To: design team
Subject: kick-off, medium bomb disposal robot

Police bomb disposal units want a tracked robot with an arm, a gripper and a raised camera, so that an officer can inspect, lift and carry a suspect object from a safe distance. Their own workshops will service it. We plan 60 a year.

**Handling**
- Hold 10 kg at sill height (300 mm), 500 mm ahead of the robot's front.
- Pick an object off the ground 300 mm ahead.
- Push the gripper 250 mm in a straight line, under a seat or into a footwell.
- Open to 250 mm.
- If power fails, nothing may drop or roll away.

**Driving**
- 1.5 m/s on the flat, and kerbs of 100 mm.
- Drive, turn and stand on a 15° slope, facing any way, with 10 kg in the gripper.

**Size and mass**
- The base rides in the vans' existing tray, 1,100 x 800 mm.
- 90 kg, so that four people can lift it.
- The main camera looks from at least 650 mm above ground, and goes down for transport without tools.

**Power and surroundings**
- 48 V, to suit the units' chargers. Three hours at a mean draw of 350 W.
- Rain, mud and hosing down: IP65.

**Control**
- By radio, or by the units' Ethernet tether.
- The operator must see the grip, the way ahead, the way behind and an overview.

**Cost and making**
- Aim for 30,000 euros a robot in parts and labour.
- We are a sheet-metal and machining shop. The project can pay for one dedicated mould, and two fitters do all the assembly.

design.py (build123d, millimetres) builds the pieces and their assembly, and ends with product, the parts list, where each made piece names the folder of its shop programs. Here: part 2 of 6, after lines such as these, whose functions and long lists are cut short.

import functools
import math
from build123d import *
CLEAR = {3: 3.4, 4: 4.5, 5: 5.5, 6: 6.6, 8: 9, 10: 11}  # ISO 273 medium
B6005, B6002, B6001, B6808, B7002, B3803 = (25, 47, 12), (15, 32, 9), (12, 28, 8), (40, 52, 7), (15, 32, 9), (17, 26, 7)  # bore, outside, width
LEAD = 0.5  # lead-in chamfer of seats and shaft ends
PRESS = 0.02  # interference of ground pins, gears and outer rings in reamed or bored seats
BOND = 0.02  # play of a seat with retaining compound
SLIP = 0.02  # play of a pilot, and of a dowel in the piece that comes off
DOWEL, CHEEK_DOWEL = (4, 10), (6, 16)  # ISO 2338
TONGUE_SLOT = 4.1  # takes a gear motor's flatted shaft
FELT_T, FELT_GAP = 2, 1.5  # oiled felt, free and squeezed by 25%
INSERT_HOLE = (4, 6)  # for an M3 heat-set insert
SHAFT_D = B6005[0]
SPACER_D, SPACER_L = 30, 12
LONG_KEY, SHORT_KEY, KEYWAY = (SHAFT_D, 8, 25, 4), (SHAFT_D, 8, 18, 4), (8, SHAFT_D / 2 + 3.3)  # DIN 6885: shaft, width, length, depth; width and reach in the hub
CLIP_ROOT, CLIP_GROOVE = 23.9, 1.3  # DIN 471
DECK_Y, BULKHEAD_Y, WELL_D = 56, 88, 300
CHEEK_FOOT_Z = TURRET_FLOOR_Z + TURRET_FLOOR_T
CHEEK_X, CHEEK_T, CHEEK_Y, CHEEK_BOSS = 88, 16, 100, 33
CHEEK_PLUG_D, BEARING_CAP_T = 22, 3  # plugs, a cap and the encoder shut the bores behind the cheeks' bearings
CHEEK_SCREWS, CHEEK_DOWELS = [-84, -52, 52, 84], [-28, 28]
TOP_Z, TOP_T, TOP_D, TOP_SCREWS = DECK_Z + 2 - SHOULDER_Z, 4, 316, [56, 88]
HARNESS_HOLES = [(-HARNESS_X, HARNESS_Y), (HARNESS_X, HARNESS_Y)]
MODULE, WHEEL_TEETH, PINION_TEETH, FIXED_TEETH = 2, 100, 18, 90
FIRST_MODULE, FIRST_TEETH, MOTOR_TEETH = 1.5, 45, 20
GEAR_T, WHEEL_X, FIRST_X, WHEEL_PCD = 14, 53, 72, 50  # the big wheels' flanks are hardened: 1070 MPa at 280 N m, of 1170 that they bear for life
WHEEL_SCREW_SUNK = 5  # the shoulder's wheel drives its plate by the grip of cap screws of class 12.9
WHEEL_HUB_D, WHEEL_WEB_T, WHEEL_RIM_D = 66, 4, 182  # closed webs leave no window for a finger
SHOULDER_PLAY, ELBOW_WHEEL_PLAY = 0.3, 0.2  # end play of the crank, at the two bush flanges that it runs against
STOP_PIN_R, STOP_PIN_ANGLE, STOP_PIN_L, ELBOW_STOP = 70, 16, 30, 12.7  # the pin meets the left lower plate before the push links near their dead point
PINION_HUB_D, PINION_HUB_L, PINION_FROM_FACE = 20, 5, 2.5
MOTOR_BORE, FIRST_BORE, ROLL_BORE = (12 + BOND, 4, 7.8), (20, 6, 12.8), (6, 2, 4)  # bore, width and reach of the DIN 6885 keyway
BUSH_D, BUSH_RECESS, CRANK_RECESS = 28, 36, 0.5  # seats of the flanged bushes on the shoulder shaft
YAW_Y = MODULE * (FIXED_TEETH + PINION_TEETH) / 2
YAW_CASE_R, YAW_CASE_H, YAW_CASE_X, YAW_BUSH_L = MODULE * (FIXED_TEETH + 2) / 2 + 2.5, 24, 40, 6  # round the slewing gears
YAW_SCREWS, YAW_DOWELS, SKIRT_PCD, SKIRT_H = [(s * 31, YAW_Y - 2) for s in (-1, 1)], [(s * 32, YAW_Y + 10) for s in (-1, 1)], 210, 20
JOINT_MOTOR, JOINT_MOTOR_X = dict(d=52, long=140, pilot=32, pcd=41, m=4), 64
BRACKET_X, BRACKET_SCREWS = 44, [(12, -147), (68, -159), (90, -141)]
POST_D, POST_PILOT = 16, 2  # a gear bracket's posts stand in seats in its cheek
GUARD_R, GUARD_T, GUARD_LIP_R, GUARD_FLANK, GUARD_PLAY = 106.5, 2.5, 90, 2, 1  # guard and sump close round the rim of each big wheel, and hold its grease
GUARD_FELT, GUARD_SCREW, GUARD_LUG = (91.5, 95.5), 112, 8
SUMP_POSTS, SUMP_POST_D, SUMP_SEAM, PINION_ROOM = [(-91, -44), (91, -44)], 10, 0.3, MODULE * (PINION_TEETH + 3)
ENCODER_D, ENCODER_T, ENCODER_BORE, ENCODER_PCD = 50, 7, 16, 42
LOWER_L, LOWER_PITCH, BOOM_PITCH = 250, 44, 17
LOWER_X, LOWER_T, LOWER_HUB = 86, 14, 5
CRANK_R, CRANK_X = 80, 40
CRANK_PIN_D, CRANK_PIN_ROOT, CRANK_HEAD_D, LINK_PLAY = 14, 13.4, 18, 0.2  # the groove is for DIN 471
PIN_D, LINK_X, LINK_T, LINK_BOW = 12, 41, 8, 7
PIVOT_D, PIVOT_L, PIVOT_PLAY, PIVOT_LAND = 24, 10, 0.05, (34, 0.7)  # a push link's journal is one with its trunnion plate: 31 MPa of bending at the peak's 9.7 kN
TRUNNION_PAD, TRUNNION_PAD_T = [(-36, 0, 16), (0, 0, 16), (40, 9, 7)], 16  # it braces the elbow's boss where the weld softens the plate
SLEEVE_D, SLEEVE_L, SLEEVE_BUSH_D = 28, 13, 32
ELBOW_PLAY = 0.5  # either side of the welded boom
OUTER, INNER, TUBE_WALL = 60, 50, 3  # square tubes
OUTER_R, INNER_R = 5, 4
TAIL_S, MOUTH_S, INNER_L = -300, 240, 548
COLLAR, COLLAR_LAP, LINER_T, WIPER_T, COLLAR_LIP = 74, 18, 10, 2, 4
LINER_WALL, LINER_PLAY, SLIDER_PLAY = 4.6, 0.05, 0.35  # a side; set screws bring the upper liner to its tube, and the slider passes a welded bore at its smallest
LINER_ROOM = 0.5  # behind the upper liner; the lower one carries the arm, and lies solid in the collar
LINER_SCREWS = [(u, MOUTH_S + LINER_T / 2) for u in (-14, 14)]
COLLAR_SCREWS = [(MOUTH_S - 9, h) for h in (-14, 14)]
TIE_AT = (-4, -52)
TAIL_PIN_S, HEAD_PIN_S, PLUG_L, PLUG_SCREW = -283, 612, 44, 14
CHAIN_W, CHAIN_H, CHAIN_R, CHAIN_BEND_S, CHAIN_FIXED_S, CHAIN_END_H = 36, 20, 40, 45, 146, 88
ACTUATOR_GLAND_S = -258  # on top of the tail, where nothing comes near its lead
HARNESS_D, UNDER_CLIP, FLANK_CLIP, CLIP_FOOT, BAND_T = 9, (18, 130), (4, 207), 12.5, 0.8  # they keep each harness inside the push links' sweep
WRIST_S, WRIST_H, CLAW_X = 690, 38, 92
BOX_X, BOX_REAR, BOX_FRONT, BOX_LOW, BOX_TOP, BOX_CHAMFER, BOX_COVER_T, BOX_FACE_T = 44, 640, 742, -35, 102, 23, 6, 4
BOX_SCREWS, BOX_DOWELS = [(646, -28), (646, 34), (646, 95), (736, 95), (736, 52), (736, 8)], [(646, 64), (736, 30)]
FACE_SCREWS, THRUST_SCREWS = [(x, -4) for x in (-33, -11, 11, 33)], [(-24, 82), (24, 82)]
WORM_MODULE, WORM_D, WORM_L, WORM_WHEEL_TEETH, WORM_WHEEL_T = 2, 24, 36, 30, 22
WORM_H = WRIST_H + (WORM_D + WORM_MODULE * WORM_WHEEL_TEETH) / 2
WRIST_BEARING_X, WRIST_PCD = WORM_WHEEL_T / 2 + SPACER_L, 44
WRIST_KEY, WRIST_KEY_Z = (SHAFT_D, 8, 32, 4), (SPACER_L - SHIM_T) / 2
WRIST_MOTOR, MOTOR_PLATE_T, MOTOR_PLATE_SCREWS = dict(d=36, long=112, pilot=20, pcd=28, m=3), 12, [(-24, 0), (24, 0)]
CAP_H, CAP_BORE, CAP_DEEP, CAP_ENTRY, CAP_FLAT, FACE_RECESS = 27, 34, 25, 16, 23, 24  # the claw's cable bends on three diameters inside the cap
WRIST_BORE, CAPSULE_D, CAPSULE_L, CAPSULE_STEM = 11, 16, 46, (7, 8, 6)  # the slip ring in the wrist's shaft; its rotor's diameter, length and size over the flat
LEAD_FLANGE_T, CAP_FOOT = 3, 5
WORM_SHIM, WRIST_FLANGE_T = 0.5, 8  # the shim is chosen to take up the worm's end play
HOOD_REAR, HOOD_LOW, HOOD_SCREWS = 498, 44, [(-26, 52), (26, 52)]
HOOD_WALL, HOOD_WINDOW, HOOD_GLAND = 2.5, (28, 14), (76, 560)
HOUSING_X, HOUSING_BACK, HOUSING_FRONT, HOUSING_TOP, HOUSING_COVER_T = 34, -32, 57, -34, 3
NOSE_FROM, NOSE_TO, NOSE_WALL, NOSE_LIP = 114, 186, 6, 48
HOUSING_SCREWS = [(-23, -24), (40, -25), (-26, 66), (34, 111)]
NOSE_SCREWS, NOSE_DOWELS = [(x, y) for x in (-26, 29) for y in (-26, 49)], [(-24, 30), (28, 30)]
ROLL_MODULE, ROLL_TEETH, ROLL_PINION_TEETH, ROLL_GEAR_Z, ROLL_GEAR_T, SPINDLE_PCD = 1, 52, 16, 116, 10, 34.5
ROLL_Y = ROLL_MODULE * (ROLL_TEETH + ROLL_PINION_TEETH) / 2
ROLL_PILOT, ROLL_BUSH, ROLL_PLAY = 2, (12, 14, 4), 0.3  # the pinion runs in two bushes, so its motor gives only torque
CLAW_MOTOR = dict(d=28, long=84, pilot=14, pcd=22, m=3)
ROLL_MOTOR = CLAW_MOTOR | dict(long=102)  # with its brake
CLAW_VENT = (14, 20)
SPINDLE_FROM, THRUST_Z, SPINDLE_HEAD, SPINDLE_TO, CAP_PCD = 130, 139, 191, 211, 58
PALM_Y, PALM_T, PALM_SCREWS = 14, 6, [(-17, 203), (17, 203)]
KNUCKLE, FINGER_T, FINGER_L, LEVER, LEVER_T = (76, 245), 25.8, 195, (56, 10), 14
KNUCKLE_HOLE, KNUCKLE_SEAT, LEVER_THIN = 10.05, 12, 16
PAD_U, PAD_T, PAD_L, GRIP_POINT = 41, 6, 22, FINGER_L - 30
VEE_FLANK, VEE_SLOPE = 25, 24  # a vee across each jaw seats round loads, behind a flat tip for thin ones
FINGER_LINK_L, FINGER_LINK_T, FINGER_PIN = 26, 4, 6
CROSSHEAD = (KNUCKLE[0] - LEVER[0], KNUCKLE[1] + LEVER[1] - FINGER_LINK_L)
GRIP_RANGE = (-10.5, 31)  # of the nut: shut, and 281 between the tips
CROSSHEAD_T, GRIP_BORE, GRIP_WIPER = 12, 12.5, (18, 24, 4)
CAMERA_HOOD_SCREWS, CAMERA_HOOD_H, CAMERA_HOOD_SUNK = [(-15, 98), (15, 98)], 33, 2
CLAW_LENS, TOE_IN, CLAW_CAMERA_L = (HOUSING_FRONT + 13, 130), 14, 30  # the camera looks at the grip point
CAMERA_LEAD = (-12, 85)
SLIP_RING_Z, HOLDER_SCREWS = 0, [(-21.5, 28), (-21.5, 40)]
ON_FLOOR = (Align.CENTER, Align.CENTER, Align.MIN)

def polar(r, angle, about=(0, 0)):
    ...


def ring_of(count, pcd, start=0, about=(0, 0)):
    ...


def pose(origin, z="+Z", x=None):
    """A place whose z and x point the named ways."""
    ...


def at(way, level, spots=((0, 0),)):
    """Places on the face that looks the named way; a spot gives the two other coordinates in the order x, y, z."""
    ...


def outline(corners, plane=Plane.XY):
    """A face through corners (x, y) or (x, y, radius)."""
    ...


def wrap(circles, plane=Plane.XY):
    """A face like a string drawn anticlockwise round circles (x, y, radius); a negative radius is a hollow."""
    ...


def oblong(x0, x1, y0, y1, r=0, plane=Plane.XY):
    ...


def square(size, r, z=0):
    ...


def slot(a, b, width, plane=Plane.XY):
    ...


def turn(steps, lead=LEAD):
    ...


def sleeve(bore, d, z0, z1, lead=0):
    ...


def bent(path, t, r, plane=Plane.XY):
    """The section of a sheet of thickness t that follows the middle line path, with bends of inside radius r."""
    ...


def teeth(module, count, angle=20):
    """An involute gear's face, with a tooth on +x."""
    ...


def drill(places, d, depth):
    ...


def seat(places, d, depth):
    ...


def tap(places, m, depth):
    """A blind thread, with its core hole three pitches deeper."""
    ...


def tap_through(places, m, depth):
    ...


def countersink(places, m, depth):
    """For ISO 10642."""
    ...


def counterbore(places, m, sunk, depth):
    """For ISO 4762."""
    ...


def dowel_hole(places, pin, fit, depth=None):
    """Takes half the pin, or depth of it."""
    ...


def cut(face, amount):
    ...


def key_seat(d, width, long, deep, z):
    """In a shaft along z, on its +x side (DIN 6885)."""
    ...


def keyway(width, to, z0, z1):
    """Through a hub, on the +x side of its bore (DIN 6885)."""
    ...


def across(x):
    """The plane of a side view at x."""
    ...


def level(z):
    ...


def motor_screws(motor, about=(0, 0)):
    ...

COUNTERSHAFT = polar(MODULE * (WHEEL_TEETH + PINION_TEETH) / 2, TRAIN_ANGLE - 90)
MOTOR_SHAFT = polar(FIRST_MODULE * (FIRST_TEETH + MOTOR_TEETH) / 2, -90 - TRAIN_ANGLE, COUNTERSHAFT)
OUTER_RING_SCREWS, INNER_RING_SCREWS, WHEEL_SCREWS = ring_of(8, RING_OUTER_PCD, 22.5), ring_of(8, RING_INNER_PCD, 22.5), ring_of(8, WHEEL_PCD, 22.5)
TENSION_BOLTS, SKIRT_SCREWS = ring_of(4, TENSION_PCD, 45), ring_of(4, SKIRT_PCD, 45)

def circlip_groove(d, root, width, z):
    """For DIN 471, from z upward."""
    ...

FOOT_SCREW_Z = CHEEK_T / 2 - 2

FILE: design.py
def make_gear_skirt():  # with floor and pinion case it keeps grease in and falling dirt out
    with BuildPart() as skirt:
        sleeve(0, 2 * YAW_CASE_R + 5, -SKIRT_H, 0)
        for screw in SKIRT_SCREWS:
            extrude(slot((0, 0), screw, 14), -3)
        drill(at("+Z", 0), 2 * YAW_CASE_R, SKIRT_H)
        cut(oblong(-YAW_CASE_X - 0.4, YAW_CASE_X + 0.4, 0, YAW_Y), -SKIRT_H)
        drill(at("+Z", 0, SKIRT_SCREWS), CLEAR[4], 3)
    return skirt.part


def make_cheek():
    with BuildPart() as cheek:
        extrude(outline([(-CHEEK_Y, CHEEK_FOOT_Z), (CHEEK_Y, CHEEK_FOOT_Z), (CHEEK_Y, TOP_Z), (CHEEK_BOSS, TOP_Z, 7), (CHEEK_BOSS, CHEEK_BOSS, CHEEK_BOSS),
                         (-CHEEK_BOSS, CHEEK_BOSS, CHEEK_BOSS), (-CHEEK_BOSS, TOP_Z, 7), (-CHEEK_Y, TOP_Z)]), CHEEK_T)
        cut(outline([(-84, -146, 10), (-12, -146, 10), (-12, -76, 10), (-52, -34, 10), (-84, -34, 10)]), CHEEK_T)
        cut(outline([(0, -100, 10), (30, -92, 10), (30, -56, 10), (0, -46, 10)]), CHEEK_T)
        seat(at("-Z", 0), B6005[1] - PRESS, B6005[2])
        drill(at("+Z", CHEEK_T), 36, CHEEK_T)
        seat(at("-Z", 0, [COUNTERSHAFT]), B6002[1] - PRESS, B6002[2])
        seat(at("-Z", 0, [MOTOR_SHAFT]), B6001[1] - PRESS, B6001[2])  # carries the far end of the motor's shaft
        drill(at("+Z", CHEEK_T, [COUNTERSHAFT, MOTOR_SHAFT]), CHEEK_PLUG_D, CHEEK_T)
        drill(at("+Z", CHEEK_T, SUMP_POSTS), CLEAR[3], CHEEK_T)
        drill(at("-Z", 0, BRACKET_SCREWS), POST_D + 0.1, POST_PILOT)
        countersink(at("+Z", CHEEK_T, BRACKET_SCREWS), 6, CHEEK_T)
        tap_through(at("+Z", CHEEK_T, ring_of(2, ENCODER_PCD)), 3, CHEEK_T - B6005[2])
        tap(at("-Y", CHEEK_FOOT_Z, [(y, FOOT_SCREW_Z) for y in CHEEK_SCREWS]), 6, 15)
        dowel_hole(at("-Y", CHEEK_FOOT_Z, [(y, FOOT_SCREW_Z) for y in CHEEK_DOWELS]), CHEEK_DOWEL, SLIP)
        tap(at("+Y", TOP_Z, [(s * y, CHEEK_T / 2) for s in (-1, 1) for y in TOP_SCREWS]), 5, 10)
    return cheek.part


def make_bearing_cap():  # over the left shoulder bearing
    with BuildPart() as cap:
        sleeve(0, ENCODER_D, 0, BEARING_CAP_T)
        drill(at("+Z", BEARING_CAP_T, ring_of(2, ENCODER_PCD)), CLEAR[3], BEARING_CAP_T)
    return cap.part


def make_gear_bracket():  # carries a joint motor and the inner end of its countershaft, and walls in the pinion
    deep, flange = CHEEK_X + POST_PILOT - BRACKET_X, JOINT_MOTOR_X - BRACKET_X
    first, second, third = BRACKET_SCREWS
    with BuildPart() as bracket:
        extrude(wrap([(*first, 9), (*second, 9), (*third, 9), (*COUNTERSHAFT, PINION_ROOM / 2 + 4), (*MOTOR_SHAFT, 32)]), flange + 6)
        with Locations(*at("+Z", flange + 6, BRACKET_SCREWS)):
            Cylinder(POST_D / 2, deep - flange - 6, align=ON_FLOOR)
        drill(at("+Z", deep, [COUNTERSHAFT]), PINION_ROOM, deep - 8)
        drill(at("+Z", deep), 2 * (GUARD_R + SUMP_SEAM), deep)
        seat(at("+Z", 8, [COUNTERSHAFT]), 14, 8)
        drill(at("-Z", 0, [MOTOR_SHAFT]), JOINT_MOTOR["d"] + 2, flange)
        drill(at("+Z", flange + 6, [MOTOR_SHAFT]), JOINT_MOTOR["pilot"] + 0.1, 6)
        countersink(at("+Z", flange + 6, motor_screws(JOINT_MOTOR, MOTOR_SHAFT)), 4, 6)
        tap(at("+Z", deep, BRACKET_SCREWS), 6, 19)
    return bracket.part


def make_gear_cover():  # a grease-filled case round the first stage, caught between bracket and cheek
    floor = JOINT_MOTOR_X + 6 - BRACKET_X
    high, gears = CHEEK_X - BRACKET_X - floor - 0.3, [(*MOTOR_SHAFT, 20), (*COUNTERSHAFT, FIRST_MODULE * (FIRST_TEETH + 5) / 2)]
    with BuildPart() as cover:
        extrude(wrap([(x, y, r + 2.5) for x, y, r in gears]), high)
        for post in BRACKET_SCREWS[::2]:  # two eyes sit on the bracket's posts
            extrude(slot(post, MOTOR_SHAFT, 22), 6)
        cut(wrap(gears, level(1.4)), high)
        drill(at("+Z", high, BRACKET_SCREWS), POST_D + 0.6, high)
        drill(at("+Z", high, [COUNTERSHAFT]), 27.5, high)
        drill(at("+Z", high, [MOTOR_SHAFT]), PINION_HUB_D + 1.5, high)
    return cover.part


def spur_gear(module, count, t, bore, key_width, key_to, hub=None):
    """A hub is its diameter, and how far it stands out under and over the teeth."""
    hub_d, under, over = hub or (0, 0, 0)
    with BuildPart() as gear:
        extrude(teeth(module, count), t)
        if hub:
            sleeve(0, hub_d, -under, t + over)
        seat(at("+Z", t + over), bore, under + t + over)
        keyway(key_width, key_to, -under, t + over)
    return gear.part


def make_motor_pinion():
    return spur_gear(FIRST_MODULE, MOTOR_TEETH, GEAR_T, *MOTOR_BORE, (PINION_HUB_D, 0, PINION_HUB_L))


def make_yaw_pinion():
    return spur_gear(MODULE, PINION_TEETH, GEAR_T, *MOTOR_BORE, (PINION_HUB_D, 0, PINION_HUB_L))


def make_first_gear():
    return spur_gear(FIRST_MODULE, FIRST_TEETH, GEAR_T, *FIRST_BORE)


PINION_FROM, PINION_TO = WHEEL_X - 0.5, WHEEL_X + GEAR_T + 1
COUNTER_KEY = (FIRST_BORE[0], FIRST_BORE[1], 14, 3.5, FIRST_X + GEAR_T / 2 + 0.5)
COUNTERSHAFT_STEPS = [(0, BRACKET_X), (11.96, BRACKET_X), (11.96, PINION_FROM), (26, PINION_FROM), (26, FIRST_X), (20 + PRESS, FIRST_X), (20 + PRESS, CHEEK_X),
                      (B6002[0], CHEEK_X), (B6002[0], CHEEK_X + B6002[2]), (0, CHEEK_X + B6002[2])]


def make_countershaft():
    with BuildPart() as shaft:
        turn(COUNTERSHAFT_STEPS)
        extrude(level(PINION_FROM) * teeth(MODULE, PINION_TEETH), PINION_TO - PINION_FROM)
        key_seat(*COUNTER_KEY)
    return shaft.part


BUSH_FLANGE_T = (BUSH_D - SHAFT_D) / 2
STOP_PIN_AT = polar(STOP_PIN_R, STOP_PIN_ANGLE)


def wheel_web(lobed=False):
    """Where a wheel is thinned between hub and rim; the elbow's keeps a lobe for its two pins."""
    with BuildSketch() as web:
        Circle(WHEEL_RIM_D / 2)
        if lobed:
            add(wrap([(*STOP_PIN_AT, 14), (CRANK_R, 0, 16), (*polar(100, -14), 0), (*polar(100, 30), 0)]), mode=Mode.SUBTRACT)
            fillet(web.vertices().sort_by_distance((0, 0, 0))[-2:], 8.5)
        Circle(WHEEL_HUB_D / 2, mode=Mode.SUBTRACT)
    return web.face()


def webbed_wheel(web):
    extrude(teeth(MODULE, WHEEL_TEETH), GEAR_T)
    cut(web, GEAR_T - WHEEL_WEB_T)


def make_main_wheel():  # the shoulder's
    floor, web = BUSH_FLANGE_T + SHOULDER_PLAY, wheel_web()
    with BuildPart() as wheel:
        webbed_wheel(web)
        drill(at("-Z", 0), BUSH_RECESS, floor)
        seat(at("-Z", floor), BUSH_D, GEAR_T)
        counterbore(at("-Z", 0, WHEEL_SCREWS), 6, WHEEL_SCREW_SUNK, GEAR_T)
    return wheel.part


def make_elbow_wheel():  # only its bush's flange meets the lower plate
    floor, web = BUSH_FLANGE_T + ELBOW_WHEEL_PLAY, wheel_web(lobed=True)
    with BuildPart() as wheel:
        webbed_wheel(web)
        drill(at("-Z", 0), WHEEL_HUB_D + 2, floor)
        seat(at("-Z", floor), BUSH_D, GEAR_T)
        seat(at("+Z", GEAR_T, [(CRANK_R, 0)]), CRANK_PIN_D, GEAR_T)
        seat(at("+Z", GEAR_T, [STOP_PIN_AT]), PIN_D - PRESS, GEAR_T)
    return wheel.part


def top_plate(way, opening):
    with BuildPart() as plate:
        with BuildSketch():
            Circle(TOP_D / 2)
            add(oblong(-TOP_D, TOP_D, 0.2 * way, TOP_D * way), mode=Mode.INTERSECT)
            add(outline([(x, way * y, r) for x, y, r in [*opening, *[(-x, y, r) for x, y, r in opening[::-1]]]]), mode=Mode.SUBTRACT)
        extrude(amount=TOP_T)
        drill(at("+Z", TOP_T, [(s * (CHEEK_X + CHEEK_T / 2), way * y) for s in (-1, 1) for y in TOP_SCREWS]), CLEAR[5], TOP_T)
        if way > 0:
            drill(at("+Z", TOP_T, HARNESS_HOLES), 16, TOP_T)
    return plate.part


GUARD_FROM, GUARD_TO = WHEEL_X - GUARD_PLAY - GUARD_FLANK, WHEEL_X + GEAR_T + GUARD_PLAY + GUARD_FLANK
GUARD_SCREWS = [(s * GUARD_SCREW, WHEEL_X + GEAR_T / 2) for s in (-1, 1)]
GUARD_NOTCH, BOSS_NOTCH = GUARD_SCREW + 7, CHEEK_X + CHEEK_T + 10
TOP_OPENING = [(BOSS_NOTCH, -5, 0), (BOSS_NOTCH, 42, 4), (CHEEK_X - 0.5, 42, 2), (CHEEK_X - 0.5, 116, 4), (GUARD_TO, GUARD_NOTCH, 4)]


def make_front_top_plate():
    return top_plate(-1, TOP_OPENING + [(GUARD_FROM + 0.5, GUARD_NOTCH, 2), (GUARD_FROM + 0.5, 132, 4)])


def make_rear_top_plate():
    return top_plate(1, TOP_OPENING + [(GUARD_FROM - 1, GUARD_NOTCH, 2), (GUARD_FROM - 1, 44, 4)])


def half_case(way):
    """The upper (1) or lower (-1) half of the channel that a big wheel's teeth run in."""
    turn([(2 * GUARD_LIP_R, GUARD_FROM), (2 * GUARD_R, GUARD_FROM), (2 * GUARD_R, GUARD_TO), (2 * GUARD_LIP_R, GUARD_TO)], 0)
    for s in (-1, 1):
        extrude(oblong(s * (GUARD_R - GUARD_T), s * (GUARD_SCREW + 5), -GUARD_LUG, GUARD_LUG, 1, level(GUARD_FROM)), GUARD_TO - GUARD_FROM)
    revolve(oblong(0, GUARD_R - GUARD_T, WHEEL_X - GUARD_PLAY, WHEEL_X + GEAR_T + GUARD_PLAY, plane=Plane.XZ), Axis.Z, mode=Mode.SUBTRACT)
    revolve(oblong(*GUARD_FELT, WHEEL_X - FELT_GAP, WHEEL_X + GEAR_T + FELT_GAP, plane=Plane.XZ), Axis.Z, mode=Mode.SUBTRACT)  # the felts' beds
    cut(oblong(-TOP_D, TOP_D, 0, -way * TOP_D), GUARD_TO)


def make_gear_guard():  # comes off for greasing
    with BuildPart() as guard:
        half_case(1)
        drill(at("-Y", 0, GUARD_SCREWS), CLEAR[3], GUARD_LUG)
    return guard.part


def make_gear_sump():  # hangs on the cheek; gear bracket and gear cover shut its window for the pinion
    with BuildPart() as sump:
        half_case(-1)
        with Locations(*at("+Z", GUARD_TO, SUMP_POSTS)):
            Cylinder(SUMP_POST_D / 2, CHEEK_X - GUARD_TO, align=ON_FLOOR)
        drill(at("+Z", GUARD_TO, [COUNTERSHAFT]), PINION_ROOM, GUARD_TO - GUARD_FROM - GUARD_FLANK)
        drill(at("+Y", 0, GUARD_SCREWS) + at("+Z", CHEEK_X, SUMP_POSTS), *INSERT_HOLE)
    return sump.part


def make_gear_felt():  # half a ring; it wipes the side of a big wheel's rim
    with BuildPart() as felt:
        revolve(oblong(*GUARD_FELT, 0, FELT_T, plane=Plane.XZ), Axis.Z, 180)
    return felt.part


def make_felt_ring():  # wipes dust off the turret's top; rain that passes it drains from the well
    with BuildPart() as ring:
        sleeve(WELL_D + 1, TOP_D - 1, 0, 2)
    return ring.part


# ---------------------------------------------------------------- Lower link and push links
LOWER_KEY_X = LOWER_X - (LOWER_T + LOWER_HUB) / 2
SHOULDER_END = CHEEK_X + B6005[2]


def make_shoulder_shaft():
    with BuildPart() as shaft:
        turn([(0, -SHOULDER_END), (SHAFT_D, -SHOULDER_END), (SHAFT_D, SHOULDER_END), (ENCODER_BORE - BOND, SHOULDER_END), (ENCODER_BORE - BOND, CHEEK_X + CHEEK_T + ENCODER_T), (0, CHEEK_X + CHEEK_T + ENCODER_T)])
        for s in (-1, 1):
            key_seat(*SHORT_KEY, s * LOWER_KEY_X)
    return shaft.part


def make_lower_plate():
    t = LOWER_T + LOWER_HUB
    with BuildPart() as plate:
        extrude(wrap([(0, 0, 32), (176, -2, 22), (LOWER_L, 0, 15), (176, 2, 22)]), LOWER_T)
        sleeve(0, 64, LOWER_T, t)
        cut(wrap([(58, 0, 15), (106, 0, 13)]), LOWER_T)
        cut(wrap([(142, 0, 12), (190, 0, 10)]), LOWER_T)
        seat(at("+Z", t), SHAFT_D, t)
        keyway(*KEYWAY, 0, t)
        seat(at("+Z", LOWER_T, [(LOWER_L, 0)]), PIN_D + 2, LOWER_T)
        tap(at("+Z", t, WHEEL_SCREWS), 6, 13)
    return plate.part


def make_crank():
    with BuildPart() as crank:
        extrude(wrap([(0, 0, 22), (CRANK_R, 0, 13)]), CRANK_X, both=True)
        for way, z in (("+Z", 1), ("-Z", -1)):
            drill(at(way, z * CRANK_X), BUSH_RECESS, CRANK_RECESS)
            seat(at(way, z * (CRANK_X - CRANK_RECESS)), BUSH_D, CRANK_X)
        drill(at("+Z", CRANK_X, [(44, 0)]), 22, 2 * CRANK_X)
        seat(at("+Z", CRANK_X, [(CRANK_R, 0)]), CRANK_PIN_D, 2 * CRANK_X)
        tap_through(at("+X", CRANK_R + 13), 6, 13)  # the pin's set screw
    return crank.part


CRANK_PIN_HEAD, CRANK_PIN_GROOVE = LINK_X + LINK_T + LINK_PLAY, -WHEEL_X - GEAR_T - 1.1


def make_crank_pin():
    head, groove = CRANK_PIN_HEAD, CRANK_PIN_GROOVE
    with BuildPart() as pin:
        turn([(0, groove - 2), (CRANK_PIN_D - BOND, groove - 2), (CRANK_PIN_D - BOND, head), (CRANK_HEAD_D, head), (CRANK_HEAD_D, head + 1.5), (0, head + 1.5)], 0.3)
        circlip_groove(CRANK_PIN_D, CRANK_PIN_ROOT, 1.1, groove)
    return pin.part


def make_link_spacer():  # on the crank pin; it keeps the left push link off the gear guard
    with BuildPart() as spacer:
        sleeve(CRANK_PIN_D + 0.5, CRANK_HEAD_D, 0, WHEEL_X - CRANK_PIN_HEAD)
    return spacer.part


def make_push_link():  # bowed to pass the shoulder shaft and the trunnion
    with BuildPart() as link:
        with BuildSketch():
            add(bent([(0, 0), (60, LINK_BOW), (LOWER_L - 60, LINK_BOW), (LOWER_L, 0)], 18, 100))
            Circle(13)
            with Locations((LOWER_L, 0)):
                Circle(SLEEVE_BUSH_D / 2 + 6)
        extrude(amount=LINK_T / 2, both=True)
        drill(at("+Z", LINK_T / 2), CRANK_PIN_D + 2, LINK_T)
        drill(at("+Z", LINK_T / 2, [(LOWER_L, 0)]), SLEEVE_BUSH_D, LINK_T)
    return link.part


def make_link_sleeve():  # caps a journal as the face that the bush runs on; its screw only keeps it on
    flange_d, land = PIVOT_LAND
    foot, flange = land + 0.1, CRANK_PIN_HEAD - CRANK_X
    with BuildPart() as pivot:
        turn([(PIVOT_D, foot), (SLEEVE_D - SLIP, foot), (SLEEVE_D - SLIP, flange), (flange_d, flange), (flange_d, SLEEVE_L), (0, SLEEVE_L), (0, PIVOT_L), (PIVOT_D, PIVOT_L)], 0.3)
        seat(at("+Z", SLEEVE_L), CLEAR[8], SLEEVE_L)
    return pivot.part


# ---------------------------------------------------------------- Boom; z runs forward along it, y is its up
TRUNNION_T, TRUNNION_TO = CRANK_X - OUTER / 2, LOWER_X - LOWER_T - 1 - ELBOW_PLAY - OUTER / 2
ELBOW_PIN_FROM = LOWER_X + ELBOW_PLAY - 30
INNER_FROM = BOX_REAR - INNER_L
CHAIN_SCREWS = [(-9, CHAIN_FIXED_S + 10), (9, CHAIN_FIXED_S + 10)]
CHAIN_END_SCREWS = [(-24, CHAIN_END_H), (24, CHAIN_END_H)]
SLIDER_SCREWS = [(x, INNER_FROM + 12) for x in (-17, 17)]
PLUG_SCREWS = [(x, y) for x in (-PLUG_SCREW, PLUG_SCREW) for y in (-PLUG_SCREW, PLUG_SCREW)]
HEAD_SCREWS = [(0, BOX_REAR - 10)]
HARNESS_CLIPS = [place for s, side in ((1, "+X"), (-1, "-X"))
                 for place in (pose((s * UNDER_CLIP[0], -OUTER / 2, UNDER_CLIP[1]), "-Y", side), pose((s * OUTER / 2, *FLANK_CLIP), side, "+Z"))]
SQUARE_SIDES = [Rot(0, 0, 90 * k) for k in range(4)]
SET_SIDES = SQUARE_SIDES[::3]  # those of the upper liner
LINER_OUT = INNER + 2 * (LINER_PLAY + LINER_WALL)


def lead_in(piece, end, size=1):
    """Chamfers the outline of the lowest (0) or highest (-1) face."""
    chamfer(piece.faces().sort_by(Axis.Z)[end].outer_wire().edges(), size)


def make_outer_tube():
    with BuildPart() as tube:
        extrude(square(OUTER, OUTER_R, TAIL_S), MOUTH_S - TAIL_S)
        cut(square(OUTER - 2 * TUBE_WALL, OUTER_R - TUBE_WALL, TAIL_S), MOUTH_S - TAIL_S)
        for way, s in (("+X", 1), ("-X", -1)):
            drill(at(way, s * OUTER / 2, [(h, z) for z, h in COLLAR_SCREWS]), 5.2, TUBE_WALL)  # the collar's screws peg it
            drill(at(way, s * OUTER / 2, [(0, 0), (0, CRANK_R)]), CLEAR[10], TUBE_WALL)  # the tap runs out here
            drill(at(way, s * OUTER / 2, [(0, TAIL_PIN_S)]), 8.1, TUBE_WALL)
        tap_through(at("+Y", OUTER / 2, CHAIN_SCREWS) + [clip * Pos(-CLIP_FOOT, 0) for clip in HARNESS_CLIPS], 3, TUBE_WALL)
        tap_through(at("+Y", OUTER / 2, [(0, ACTUATOR_GLAND_S)]), 12, TUBE_WALL)
    return tube.part


def make_inner_tube():
    with BuildPart() as tube:
        extrude(square(INNER, INNER_R, INNER_FROM), INNER_L)
        cut(square(INNER - 2 * TUBE_WALL, INNER_R - TUBE_WALL, INNER_FROM), INNER_L)
        for way, s in (("+Y", 1), ("-Y", -1)):
            countersink(at(way, s * INNER / 2, HEAD_SCREWS), 4, TUBE_WALL)
            countersink(at(way, s * INNER / 2, SLIDER_SCREWS), 3, TUBE_WALL)
        for way, s in (("+X", 1), ("-X", -1)):
            drill(at(way, s * INNER / 2, [(0, HEAD_PIN_S)]), 8.1, TUBE_WALL)
    return tube.part


def make_trunnion_plate():
    with BuildPart() as plate:
        extrude(wrap([(-34, 0, 22), (*TIE_AT, 11), (56, -72, -48), (CRANK_R, 0, 22)]), TRUNNION_T)
        extrude(wrap(TRUNNION_PAD, level(TRUNNION_T)), TRUNNION_PAD_T)
        sleeve(0, 30, TRUNNION_T, TRUNNION_TO)
        with Locations((CRANK_R, 0, TRUNNION_T)):
            Cylinder(PIVOT_LAND[0] / 2, PIVOT_LAND[1], align=ON_FLOOR)
            Cylinder((PIVOT_D - PIVOT_PLAY) / 2, PIVOT_L, align=ON_FLOOR)
        seat(at("+Z", TRUNNION_TO), PIN_D, TRUNNION_TO - ELBOW_PIN_FROM + OUTER / 2)
        tap_through(at("+Z", ELBOW_PIN_FROM - OUTER / 2), 10, TRUNNION_TO)
        tap_through(at("+Z", TRUNNION_T + PIVOT_L, [(CRANK_R, 0)]), 8, TRUNNION_T + PIVOT_L)
        countersink(at("+Z", TRUNNION_T, [TIE_AT]), 6, TRUNNION_T)
    return plate.part


def make_mirrored_trunnion_plate():
    with BuildPart() as plate:
        add(mirror(make_trunnion_plate(), Plane.YZ, mode=Mode.PRIVATE))
    return plate.part


def make_tie_bar():  # braces the trunnions and carries the harness
    with BuildPart() as bar:
        sleeve(0, 12, -OUTER / 2, OUTER / 2, LEAD)
        tap(at("+Z", OUTER / 2) + at("-Z", -OUTER / 2), 6, 12)
    return bar.part


def make_collar():
    deep = COLLAR_LAP + LINER_T + WIPER_T
    with BuildPart() as collar:
        extrude(square(COLLAR, 4, MOUTH_S - COLLAR_LAP), deep + COLLAR_LIP)
        cut(square(OUTER + 0.3, OUTER_R, MOUTH_S - COLLAR_LAP), COLLAR_LAP)
        cut(Pos(LINER_ROOM / 2, LINER_ROOM / 2) * square(LINER_OUT + LINER_ROOM, OUTER_R, MOUTH_S), LINER_T + WIPER_T)
        cut(square(INNER + 2, INNER_R + 1, MOUTH_S), deep)
        for way, s in (("+X", 1), ("-X", -1)):
            tap_through(at(way, s * COLLAR / 2, [(h, z) for z, h in COLLAR_SCREWS]), 5, 8)
        tap_through([side * p for side in SET_SIDES for p in at("+Y", COLLAR / 2, LINER_SCREWS)], 6, 8)
    return collar.part


def make_liner():  # one of two angles
    with BuildPart() as liner:
        extrude(square(LINER_OUT, OUTER_R), LINER_T)
        cut(square(INNER + 2 * LINER_PLAY, INNER_R + 0.1), LINER_T)
        cut(outline([(-OUTER, OUTER - 2), (OUTER - 2, -OUTER), (OUTER, OUTER)]), LINER_T)
    return liner.part


def make_wiper():
    with BuildPart() as wiper:
        extrude(square(LINER_OUT, OUTER_R), WIPER_T)
        cut(square(INNER - 0.4, INNER_R - 0.2), WIPER_T)
    return wiper.part


def make_slider():
    with BuildPart() as slider:
        extrude(square(OUTER - 2 * (TUBE_WALL + SLIDER_PLAY), 3, INNER_FROM - 12), 12)
        extrude(square(INNER - 2 * TUBE_WALL - 0.2, 2, INNER_FROM), 20)
        lead_in(slider, 0)
        lead_in(slider, -1)
        drill(at("+Z", INNER_FROM + 20), 36, 32)
        for way, s in (("+Y", 1), ("-Y", -1)):
            tap(at(way, s * (INNER / 2 - TUBE_WALL - 0.1), SLIDER_SCREWS), 3, 8.5)
    return slider.part


def make_tail_plug():
    with BuildPart() as plug:
        extrude(square(OUTER, OUTER_R, TAIL_S - 3), 3)
        extrude(square(OUTER - 2 * TUBE_WALL - 0.2, 3, TAIL_S), 28)
        lead_in(plug, -1)
        drill(at("+Z", TAIL_S + 28), 22.1, 25)
        drill(at("+X", OUTER / 2, [(0, TAIL_PIN_S)]), 8 - PRESS, OUTER)
    return plug.part


def make_head_plug():
    with BuildPart() as plug:
        extrude(square(INNER - 2 * TUBE_WALL - 0.2, 2, BOX_REAR - PLUG_L), PLUG_L)
        lead_in(plug, 0)
        drill(at("-Z", BOX_REAR - PLUG_L), 22.5, 28)
        drill(at("-Z", BOX_REAR - PLUG_L, PLUG_SCREWS), CLEAR[5], PLUG_L)
        drill(at("+X", INNER / 2, [(0, HEAD_PIN_S)]), 8 - PRESS, INNER)
        for way, s in (("+Y", 1), ("-Y", -1)):
            tap(at(way, s * (INNER / 2 - TUBE_WALL - 0.1), HEAD_SCREWS), 4, 10)
    return plug.part


# ---------------------------------------------------------------- Wrist; x runs along the boom, y is its up, z points toward the claw
BOX_OPEN = BOX_X - BOX_COVER_T
BOX_OUTLINE = [(BOX_REAR, BOX_LOW), (BOX_FRONT - BOX_CHAMFER, BOX_LOW), (BOX_FRONT, BOX_LOW + BOX_CHAMFER), (BOX_FRONT, BOX_TOP), (BOX_REAR, BOX_TOP)]
WRIST_AT = [(WRIST_S, WRIST_H)]
WRIST_FLANGE, WRIST_SPIGOT = CLAW_X - HOUSING_X, 8  # the spigot runs right through the claw's wall
CAPSULE_FROM = -WRIST_FLANGE - WRIST_SPIGOT
CAPSULE_TO = CAPSULE_FROM + CAPSULE_L

def make_wrist_box():
    with BuildPart() as box:
        extrude(outline(BOX_OUTLINE, level(-BOX_OPEN)), BOX_X + BOX_OPEN)
        cut(outline([(BOX_REAR + 12, BOX_LOW + 6, 10.5), (BOX_FRONT - 26, BOX_LOW + 6, 10.5), (BOX_FRONT - 12, BOX_LOW + 24, 10.5), (BOX_FRONT - 12, WRIST_H + 35, 10.5), (BOX_REAR + 12, WRIST_H + 35, 10.5)],
                    level(-BOX_OPEN)), BOX_OPEN + WRIST_BEARING_X)
        seat(at("-Z", WRIST_BEARING_X, WRIST_AT), B6005[1] - PRESS, B6005[2])
        drill(at("+Z", BOX_X, WRIST_AT), 42, BOX_X)
        seat(at("+X", BOX_FRONT, [(WORM_H, 0)]), B7002[1] - PRESS, BOX_FRONT - BOX_REAR)
        tap(at("-Z", -BOX_OPEN, BOX_SCREWS), 4, 8)
        dowel_hole(at("-Z", -BOX_OPEN, BOX_DOWELS), DOWEL, -PRESS, 7)
        tap(at("+X", BOX_FRONT, [(h, z) for z, h in FACE_SCREWS + THRUST_SCREWS]), 4, 7)
        tap_through(at("-X", BOX_REAR, PLUG_SCREWS), 5, 22)
        tap(at("-X", BOX_REAR, [(WORM_H, z) for z, _ in MOTOR_PLATE_SCREWS]), 5, 10)
        tap(at("-X", BOX_REAR, [(h, z) for z, h in HOOD_SCREWS]), 4, 7)
    return box.part


def make_wrist_cover():
    with BuildPart() as cover:
        extrude(outline(BOX_OUTLINE, level(-BOX_X)), BOX_COVER_T)
        with Locations(*at("+Z", -BOX_OPEN, WRIST_AT)):
            Cylinder(30, BOX_OPEN - WRIST_BEARING_X, align=ON_FLOOR)
        seat(at("+Z", -WRIST_BEARING_X, WRIST_AT), B6005[1] - PRESS, B6005[2])
        drill(at("-Z", -BOX_X, WRIST_AT), 36, BOX_X)
        countersink(at("-Z", -BOX_X, BOX_SCREWS), 4, BOX_COVER_T)
        dowel_hole(at("+Z", -BOX_OPEN, BOX_DOWELS), DOWEL, SLIP, 3)
        tap(at("-Z", -BOX_X, ring_of(2, ENCODER_PCD, 90, WRIST_AT[0])), 3, 6)
    return cover.part


def make_wrist_face():  # closes the worm's bore and takes its thrust
    with BuildPart() as face:
        extrude(oblong(-BOX_X, BOX_X, BOX_LOW + BOX_CHAMFER, BOX_TOP, 1), BOX_FACE_T)
        drill(at("-Z", 0, [(0, WORM_H)]), FACE_RECESS, 1)  # clears the bearing's inner ring
        countersink(at("+Z", BOX_FACE_T, FACE_SCREWS + THRUST_SCREWS), 4, BOX_FACE_T)
    return face.part


def make_motor_plate():
    with BuildPart() as plate:
        extrude(oblong(-31, 31, -19, 19, 5), MOTOR_PLATE_T)
        seat(at("+Z", MOTOR_PLATE_T), WRIST_MOTOR["pilot"] + 0.1, MOTOR_PLATE_T)
        countersink(at("+Z", MOTOR_PLATE_T, motor_screws(WRIST_MOTOR)), 3, MOTOR_PLATE_T)
        drill(at("+Z", MOTOR_PLATE_T, MOTOR_PLATE_SCREWS), CLEAR[5], MOTOR_PLATE_T)
    return plate.part


def hood_window(more, z):
    w, h = (side / 2 + more for side in HOOD_WINDOW)
    return oblong(-w, w, CHAIN_END_H - h, CHAIN_END_H + h, 3, level(z))


def make_motor_hood():  # z runs along the boom
    with BuildPart() as hood:
        extrude(oblong(-BOX_X, BOX_X, HOOD_LOW, BOX_TOP, 3, level(HOOD_REAR)), BOX_REAR - HOOD_REAR)
        cut(oblong(HOOD_WALL - BOX_X, BOX_X - HOOD_WALL, HOOD_LOW + HOOD_WALL, BOX_TOP - HOOD_WALL, 2, level(HOOD_REAR + 6)), BOX_REAR - HOOD_REAR)
        with Locations(*at("+Z", HOOD_REAR, HOOD_SCREWS)):
            Cylinder(6.5, BOX_REAR - HOOD_REAR, align=ON_FLOOR)
        counterbore(at("-Z", HOOD_REAR, HOOD_SCREWS), 4, BOX_REAR - HOOD_REAR - 6, BOX_REAR - HOOD_REAR)
        cut(hood_window(0, HOOD_REAR), 6)  # the harnesses come in from the chain
        drill(at("-Z", HOOD_REAR, CHAIN_END_SCREWS), *INSERT_HOLE)
        drill(at("+X", BOX_X, [HOOD_GLAND]), 12.3, HOOD_WALL)
    return hood.part


WORM_ROOT, WORM_TIP, WORM_LEAD = WORM_D - 2.5 * WORM_MODULE, WORM_D + 2 * WORM_MODULE, math.pi * WORM_MODULE
WORM_GAP = WORM_LEAD / 2 + 0.15 - 2.5 * WORM_MODULE * math.tan(math.radians(20))  # width of the groove's floor
WORM_SEATS = (BOX_REAR + B7002[2] - WRIST_S, BOX_FRONT - WORM_SHIM - B7002[2] - WRIST_S)
WORM_ENDS = (WORM_SEATS[0] - B7002[2] - 8, WORM_SEATS[1] + B7002[2])


def worm_steps(journal=B7002[0]):
    neck = WORM_ROOT - 0.6
    return [(0, WORM_ENDS[0]), (journal, WORM_ENDS[0]), (journal, WORM_SEATS[0]), (neck, WORM_SEATS[0]), (neck, -WORM_L / 2), (WORM_TIP, -WORM_L / 2), (WORM_TIP, WORM_L / 2),
            (neck, WORM_L / 2), (neck, WORM_SEATS[1]), (journal, WORM_SEATS[1]), (journal, WORM_ENDS[1]), (0, WORM_ENDS[1])]


def make_worm():  # one start, right hand
    flank = (WORM_TIP / 2 + 0.5 - WORM_ROOT / 2) * math.tan(math.radians(20))
    groove = outline([(WORM_ROOT / 2, -WORM_GAP / 2), (WORM_TIP / 2 + 0.5, -WORM_GAP / 2 - flank), (WORM_TIP / 2 + 0.5, WORM_GAP / 2 + flank), (WORM_ROOT / 2, WORM_GAP / 2)], Plane.XZ)
    one_turn = Solid.sweep(groove, Wire([Edge.make_helix(WORM_LEAD, WORM_LEAD, WORM_D / 2)]), is_frenet=True)
    with BuildPart() as worm:
        turn(worm_steps())
        for k in range(-4, 4):
            add(Pos(0, 0, k * WORM_LEAD) * Rot(0, 0, 90) * one_turn, mode=Mode.SUBTRACT, clean=False)
        cut(oblong(-10, 10, -TONGUE_SLOT / 2, TONGUE_SLOT / 2, plane=level(WORM_ENDS[0])), 7.5)  # takes the motor's tongue
    return worm.part


def make_wrist_shaft():
    bearing, end = WRIST_BEARING_X + B6005[2], BOX_X + ENCODER_T
    with BuildPart() as shaft:
        turn([(WRIST_BORE, CAPSULE_FROM), (29.9, CAPSULE_FROM), (29.9, -WRIST_FLANGE), (56, -WRIST_FLANGE), (56, WRIST_FLANGE_T - WRIST_FLANGE), (SPACER_D, WRIST_FLANGE_T - WRIST_FLANGE), (SPACER_D, -bearing), (SHAFT_D, -bearing),
              (SHAFT_D, bearing + 5), (ENCODER_BORE - BOND, bearing + 5), (ENCODER_BORE - BOND, end), (WRIST_BORE, end)])
        seat(at("-Z", CAPSULE_FROM), CAPSULE_D + BOND, CAPSULE_L)
        circlip_groove(SHAFT_D, CLIP_ROOT, CLIP_GROOVE, bearing)
        key_seat(*WRIST_KEY, WRIST_KEY_Z)
        tap_through(at("-Z", -WRIST_FLANGE, ring_of(6, WRIST_PCD, 30)), 5, WRIST_FLANGE_T)
    return shaft.part


def make_lead_tube():  # stands still inside the wrist's shaft: it carries the claw's lead and holds the slip ring's rotor by its flat
    (d, long, over_flat), play = CAPSULE_STEM, 0.2
    start, flange, outside, relief = CAPSULE_TO + 1, BOX_X + ENCODER_T, WRIST_BORE - 1, 28
    with BuildPart() as tube:
        turn([(d + play, start), (outside, start), (outside, flange + 1), (relief, flange + 1), (relief, flange), (ENCODER_D, flange), (ENCODER_D, flange + LEAD_FLANGE_T), (d + play, flange + LEAD_FLANGE_T)], 0.3)
        extrude(oblong(over_flat - (d - play) / 2, (d + play) / 2, -2.6, 2.6, plane=level(start)), long - 1)
        drill(at("-Z", flange, ring_of(2, ENCODER_PCD, 90)), CLEAR[3], LEAD_FLANGE_T)
    return tube.part


def make_wrist_cap():
    with BuildPart() as cap:
        turn([(CAP_BORE, 0), (ENCODER_D, 0), (ENCODER_D, CAP_H), (0, CAP_H), (0, CAP_DEEP), (CAP_BORE, CAP_DEEP)])
        counterbore(at("+Z", CAP_H, ring_of(2, ENCODER_PCD, 90)), 3, CAP_H - CAP_FOOT, CAP_H)
        cut(oblong(-ENCODER_D, -CAP_FLAT, -ENCODER_D, ENCODER_D, plane=level(CAP_ENTRY - 10)), CAP_H)  # the gland's seat
        tap_through(at("-X", -CAP_FLAT, [(0, CAP_ENTRY)]), 12, 10)
    return cap.part


# ---------------------------------------------------------------- Claw; z runs toward the fingertips, y is its front
HOUSING_OPEN = HOUSING_COVER_T - HOUSING_X
HOUSING_WALL_X = HOUSING_X - 8
HOUSING_OUTLINE = [(HOUSING_BACK, HOUSING_TOP, 16), (HOUSING_FRONT - 22, HOUSING_TOP, 8), (HOUSING_FRONT, HOUSING_TOP + 14, 8), (HOUSING_FRONT, NOSE_FROM), (HOUSING_BACK, NOSE_FROM)]
NOSE_SCREW_Z = NOSE_FROM + 34
GRIP_MOTOR_END = ROLL_GEAR_Z - CLAW_MOTOR["long"]
GEAR_ROOM_TO = SPINDLE_FOOT = SPINDLE_FROM - ROLL_PILOT


def make_claw_housing():
    back, front, top, low = HOUSING_BACK + 3, HOUSING_FRONT - 3, HOUSING_TOP + 4, NOSE_FROM - NOSE_WALL
    with BuildPart() as housing:
        extrude(outline(HOUSING_OUTLINE, across(HOUSING_OPEN)), HOUSING_X - HOUSING_OPEN)
        cut(outline([(back, -10, 8.5), (-10, top, 8.5), (26, top, 8.5), (front, -8, 8.5), (front, low, 6.2), (back, low, 8.5), (back, 80, 8.5), (back + 8, 70, 8.5), (back + 8, 60, 8.5), (back, 50, 8.5)], across(HOUSING_OPEN)), HOUSING_WALL_X - HOUSING_OPEN)
        drill(at("+X", HOUSING_X), 30, 8)
        countersink(at("-X", HOUSING_WALL_X, ring_of(6, WRIST_PCD, 30)), 5, 8)
        tap(at("-X", HOUSING_OPEN, HOUSING_SCREWS), 3, 7)
        tap_through(at("+X", HOUSING_X, HOLDER_SCREWS), 3, 8)
        drill(at("+Z", NOSE_FROM), CLAW_MOTOR["d"] + 2, NOSE_WALL)
        drill(at("+Z", NOSE_FROM, [(0, ROLL_Y)]), ROLL_BUSH[1], NOSE_WALL)  # takes the motor's pilot and the pinion's bush
        dowel_hole(at("+Z", NOSE_FROM, NOSE_DOWELS), DOWEL, -PRESS, 4)
        countersink(at("+Z", NOSE_FROM, motor_screws(ROLL_MOTOR, (0, ROLL_Y))), 3, NOSE_WALL)
        tap_through(at("+Z", NOSE_FROM, NOSE_SCREWS[:2]), 4, NOSE_WALL + 9)
        tap(at("+Z", NOSE_FROM, NOSE_SCREWS[2:]), 4, 12.5)
        tap_through(at("+Y", HOUSING_FRONT, CAMERA_HOOD_SCREWS), 3, 3)
        tap_through(at("-Z", HOUSING_TOP, [CLAW_VENT]), 8, 6)
        drill(at("+Y", HOUSING_FRONT, [CAMERA_LEAD]), 6, 3)  # for the grommet of the camera's lead
    return housing.part


def make_claw_cover():
    with BuildPart() as cover:
        extrude(outline(HOUSING_OUTLINE), HOUSING_COVER_T)
        drill(at("+Z", HOUSING_COVER_T, HOUSING_SCREWS), CLEAR[3], HOUSING_COVER_T)
    return cover.part


def make_nose():
    with BuildPart() as nose:
        extrude(outline([(HOUSING_BACK, NOSE_FROM), (HOUSING_FRONT, NOSE_FROM), (HOUSING_FRONT, NOSE_TO - 26), (-HOUSING_BACK + 1, NOSE_TO), (HOUSING_BACK, NOSE_TO)], Plane.YZ), HOUSING_X, both=True)
        cut(wrap([(0, 0, ROLL_MODULE * (ROLL_TEETH + 5) / 2), (0, ROLL_Y, 14)], level(NOSE_FROM)), GEAR_ROOM_TO - NOSE_FROM)
        drill(at("-Z", GEAR_ROOM_TO, [(0, ROLL_Y)]), ROLL_BUSH[1], ROLL_BUSH[2])
        dowel_hole(at("-Z", NOSE_FROM, NOSE_DOWELS), DOWEL, SLIP, 6)
        seat(at("+Z", NOSE_TO), B6808[1], NOSE_TO - SPINDLE_FROM)
        drill(at("+Z", NOSE_TO), NOSE_LIP, NOSE_TO - NOSE_FROM)
        counterbore(at("+Z", NOSE_TO, NOSE_SCREWS), 4, NOSE_TO - NOSE_SCREW_Z, NOSE_TO - NOSE_FROM)
        tap(at("+Z", NOSE_TO, ring_of(4, CAP_PCD, 20)), 3, 7)
    return nose.part


def make_nose_cap():
    with BuildPart() as cap:
        sleeve(47, 66, 0, 4)
        countersink(at("+Z", 4, ring_of(4, CAP_PCD, 20)), 3, 4)
    return cap.part


def make_spindle_spacer():
    with BuildPart() as spacer:
        sleeve(47, B6808[1] - 0.1, SPINDLE_FROM + B6808[2], NOSE_TO - B6808[2], LEAD)
    return spacer.part


def make_spindle():
    flats = SPINDLE_HEAD + 4
    with BuildPart() as spindle:
        turn([(24.1, SPINDLE_FOOT), (B6808[0], SPINDLE_FOOT), (B6808[0], NOSE_TO), (43.5, NOSE_TO), (43.5, SPINDLE_HEAD), (54, SPINDLE_HEAD), (54, SPINDLE_TO),
              (GRIP_WIPER[1], SPINDLE_TO), (GRIP_WIPER[1], SPINDLE_TO - GRIP_WIPER[2]), (18, SPINDLE_TO - GRIP_WIPER[2]), (18, THRUST_Z + 9), (24.1, THRUST_Z + 9)])
        for s in (-1, 1):
            cut(oblong(-30, 30, s * PALM_Y, s * 30, plane=level(flats)), SPINDLE_TO - flats)
        tap_through(at("+Y", PALM_Y, PALM_SCREWS), 5, 2 * PALM_Y)
        tap(at("-Z", SPINDLE_FOOT, ring_of(4, SPINDLE_PCD)), 3, 9)
    return spindle.part


def make_roll_gear():  # also the grip motor's flange
    t = SPINDLE_FROM - ROLL_GEAR_Z
    with BuildPart() as gear:
        extrude(teeth(ROLL_MODULE, ROLL_TEETH), ROLL_GEAR_T)
        sleeve(0, 43.5, ROLL_GEAR_T, t)
        drill(at("+Z", t), B6808[0] + SLIP, ROLL_PILOT)  # centres it on the spindle
        drill(at("+Z", t), CLAW_MOTOR["pilot"] + 0.1, t)
        countersink(at("+Z", t - ROLL_PILOT, motor_screws(CLAW_MOTOR)), 3, t)
        counterbore(at("-Z", 0, ring_of(4, SPINDLE_PCD)), 3, 4, t)
    return gear.part


ROLL_PINION_T, ROLL_JOURNAL = GEAR_ROOM_TO - NOSE_FROM - 2 * ROLL_PLAY, (ROLL_BUSH[0] - 0.03, 3.8, 3.8)


def make_roll_pinion():
    return spur_gear(ROLL_MODULE, ROLL_PINION_TEETH, ROLL_PINION_T, *ROLL_BORE, ROLL_JOURNAL)


GRIP_NUT_FROM = CROSSHEAD[1] - 68
GRIP_NUT_THREAD = GRIP_NUT_FROM + 24
GRIP_SLOT = 8.2
GRIP_SCREW_THREAD = (THRUST_Z + 11, GRIP_NUT_THREAD + GRIP_RANGE[1])  # a washer on its end stops the nut at full open
CROSSHEAD_BOSS = 9.5


def make_grip_screw():  # M10, self-locking
    start, end = GRIP_SCREW_THREAD
    with BuildPart() as screw:
        turn([(0, ROLL_GEAR_Z + 4), (13, ROLL_GEAR_Z + 4), (13, ROLL_GEAR_Z + 4 + GRIP_SLOT), (21, ROLL_GEAR_Z + 4 + GRIP_SLOT), (21, THRUST_Z), (10, THRUST_Z), (10, end), (0, end)])
        cut(oblong(-8, 8, -TONGUE_SLOT / 2, TONGUE_SLOT / 2, plane=level(ROLL_GEAR_Z + 4)), GRIP_SLOT)  # takes the motor's tongue
        tap(at("+Z", end), 4, 9)
    return screw.part


def crosshead_reliefs(z=0):
    """The crosshead keeps the shank's width round its bore, and is thinned for the links."""
    flats = [oblong(-40, 40, s * 9, s * 40, plane=level(z)) for s in (-1, 1)]
    return flats + [oblong(u * CROSSHEAD_BOSS, u * 40, s * LEVER_T / 2, s * 40, 3, level(z)) for u in (-1, 1) for s in (-1, 1)]


def make_grip_nut():
    x, z = CROSSHEAD
    low, high = z - CROSSHEAD_T / 2, z + CROSSHEAD_T / 2
    with BuildPart() as nut:
        turn([(10, GRIP_NUT_FROM), (17.94, GRIP_NUT_FROM), (17.94, low), (2 * x + 14, low), (2 * x + 14, high), (GRIP_BORE, high), (GRIP_BORE, GRIP_NUT_THREAD), (10, GRIP_NUT_THREAD)])
        for relief in crosshead_reliefs(low):
            cut(relief, CROSSHEAD_T)
        drill(at("+Y", LEVER_T / 2, [(-x, z), (x, z)]), FINGER_PIN + 0.05, LEVER_T)
    return nut.part


def make_palm_plate():
    x, z = KNUCKLE
    top = SPINDLE_HEAD + 4
    with BuildPart() as plate:
        extrude(wrap([(-22, top + 8, 8), (22, top + 8, 8), (x + 2, z - 1, 18), (0, top + 54, -30), (-x - 2, z - 1, 18)]), PALM_T)
        drill(at("+Z", PALM_T, PALM_SCREWS), CLEAR[5], PALM_T)
        drill(at("+Z", PALM_T, [(-x, z), (x, z)]), KNUCKLE_HOLE, PALM_T)
    return plate.part


JAW_TIP = (PAD_U - PAD_T, FINGER_L - PAD_L)
JAW_VEE = polar(VEE_FLANK, 270 - VEE_SLOPE, JAW_TIP)
JAW_HEEL = polar(VEE_FLANK, 270 + VEE_SLOPE, JAW_VEE)
PAD_PLACES = [Pos(*start) * Rot(0, 0, a) * pose((0, 0, 0), "+X", "-Z") for start, a in ((JAW_TIP, 0), (polar(PAD_L, 270 - VEE_SLOPE, JAW_TIP), -VEE_SLOPE), (JAW_HEEL, VEE_SLOPE))]


def make_finger():  # about its pivot; x points to the other finger
    face, t = JAW_TIP[0], FINGER_T / 2
    with BuildPart() as finger:
        with BuildSketch():
            add(outline([(-18, -16, 16), (14, -16, 14), (22, -1, 8), (LEVER[0] + 7, LEVER[1] - 7, 7), (LEVER[0] + 7, LEVER[1] + 7, 7), (20, 30, 12), (28, JAW_HEEL[1] - 12, 12), JAW_HEEL, (*JAW_VEE, 6), JAW_TIP,
                         (face, FINGER_L), (face - 12, FINGER_L, 4), (-3, JAW_HEEL[1], 40)]))
            add(slot((2, 38), (12, 116), 9), mode=Mode.SUBTRACT)
        extrude(amount=t, both=True)
        for z in (LEVER_T / 2, -t):  # the lever is thinned for the links
            cut(oblong(LEVER[0] - LEVER_THIN, 70, -20, 40, plane=level(z)), t - LEVER_T / 2)
        seat(at("+Z", t) + at("-Z", -t), KNUCKLE_SEAT, t)
        drill(at("+Z", t, [LEVER]), FINGER_PIN + 0.05, FINGER_T)
    return finger.part


def make_finger_link():
    with BuildPart() as link:
        extrude(slot((0, 0), (0, FINGER_LINK_L), 14), FINGER_LINK_T)
        drill(at("+Z", FINGER_LINK_T, [(0, 0), (0, FINGER_LINK_L)]), FINGER_PIN - PRESS, FINGER_LINK_T)
    return link.part


def make_finger_pad():
    with BuildPart() as pad:
        extrude(oblong(-FINGER_T / 2, FINGER_T / 2, 0, PAD_L, 3), PAD_T)
    return pad.part


CLAW_EYE = Pos(0, *CLAW_LENS) * Rot(TOE_IN, 0, 0)
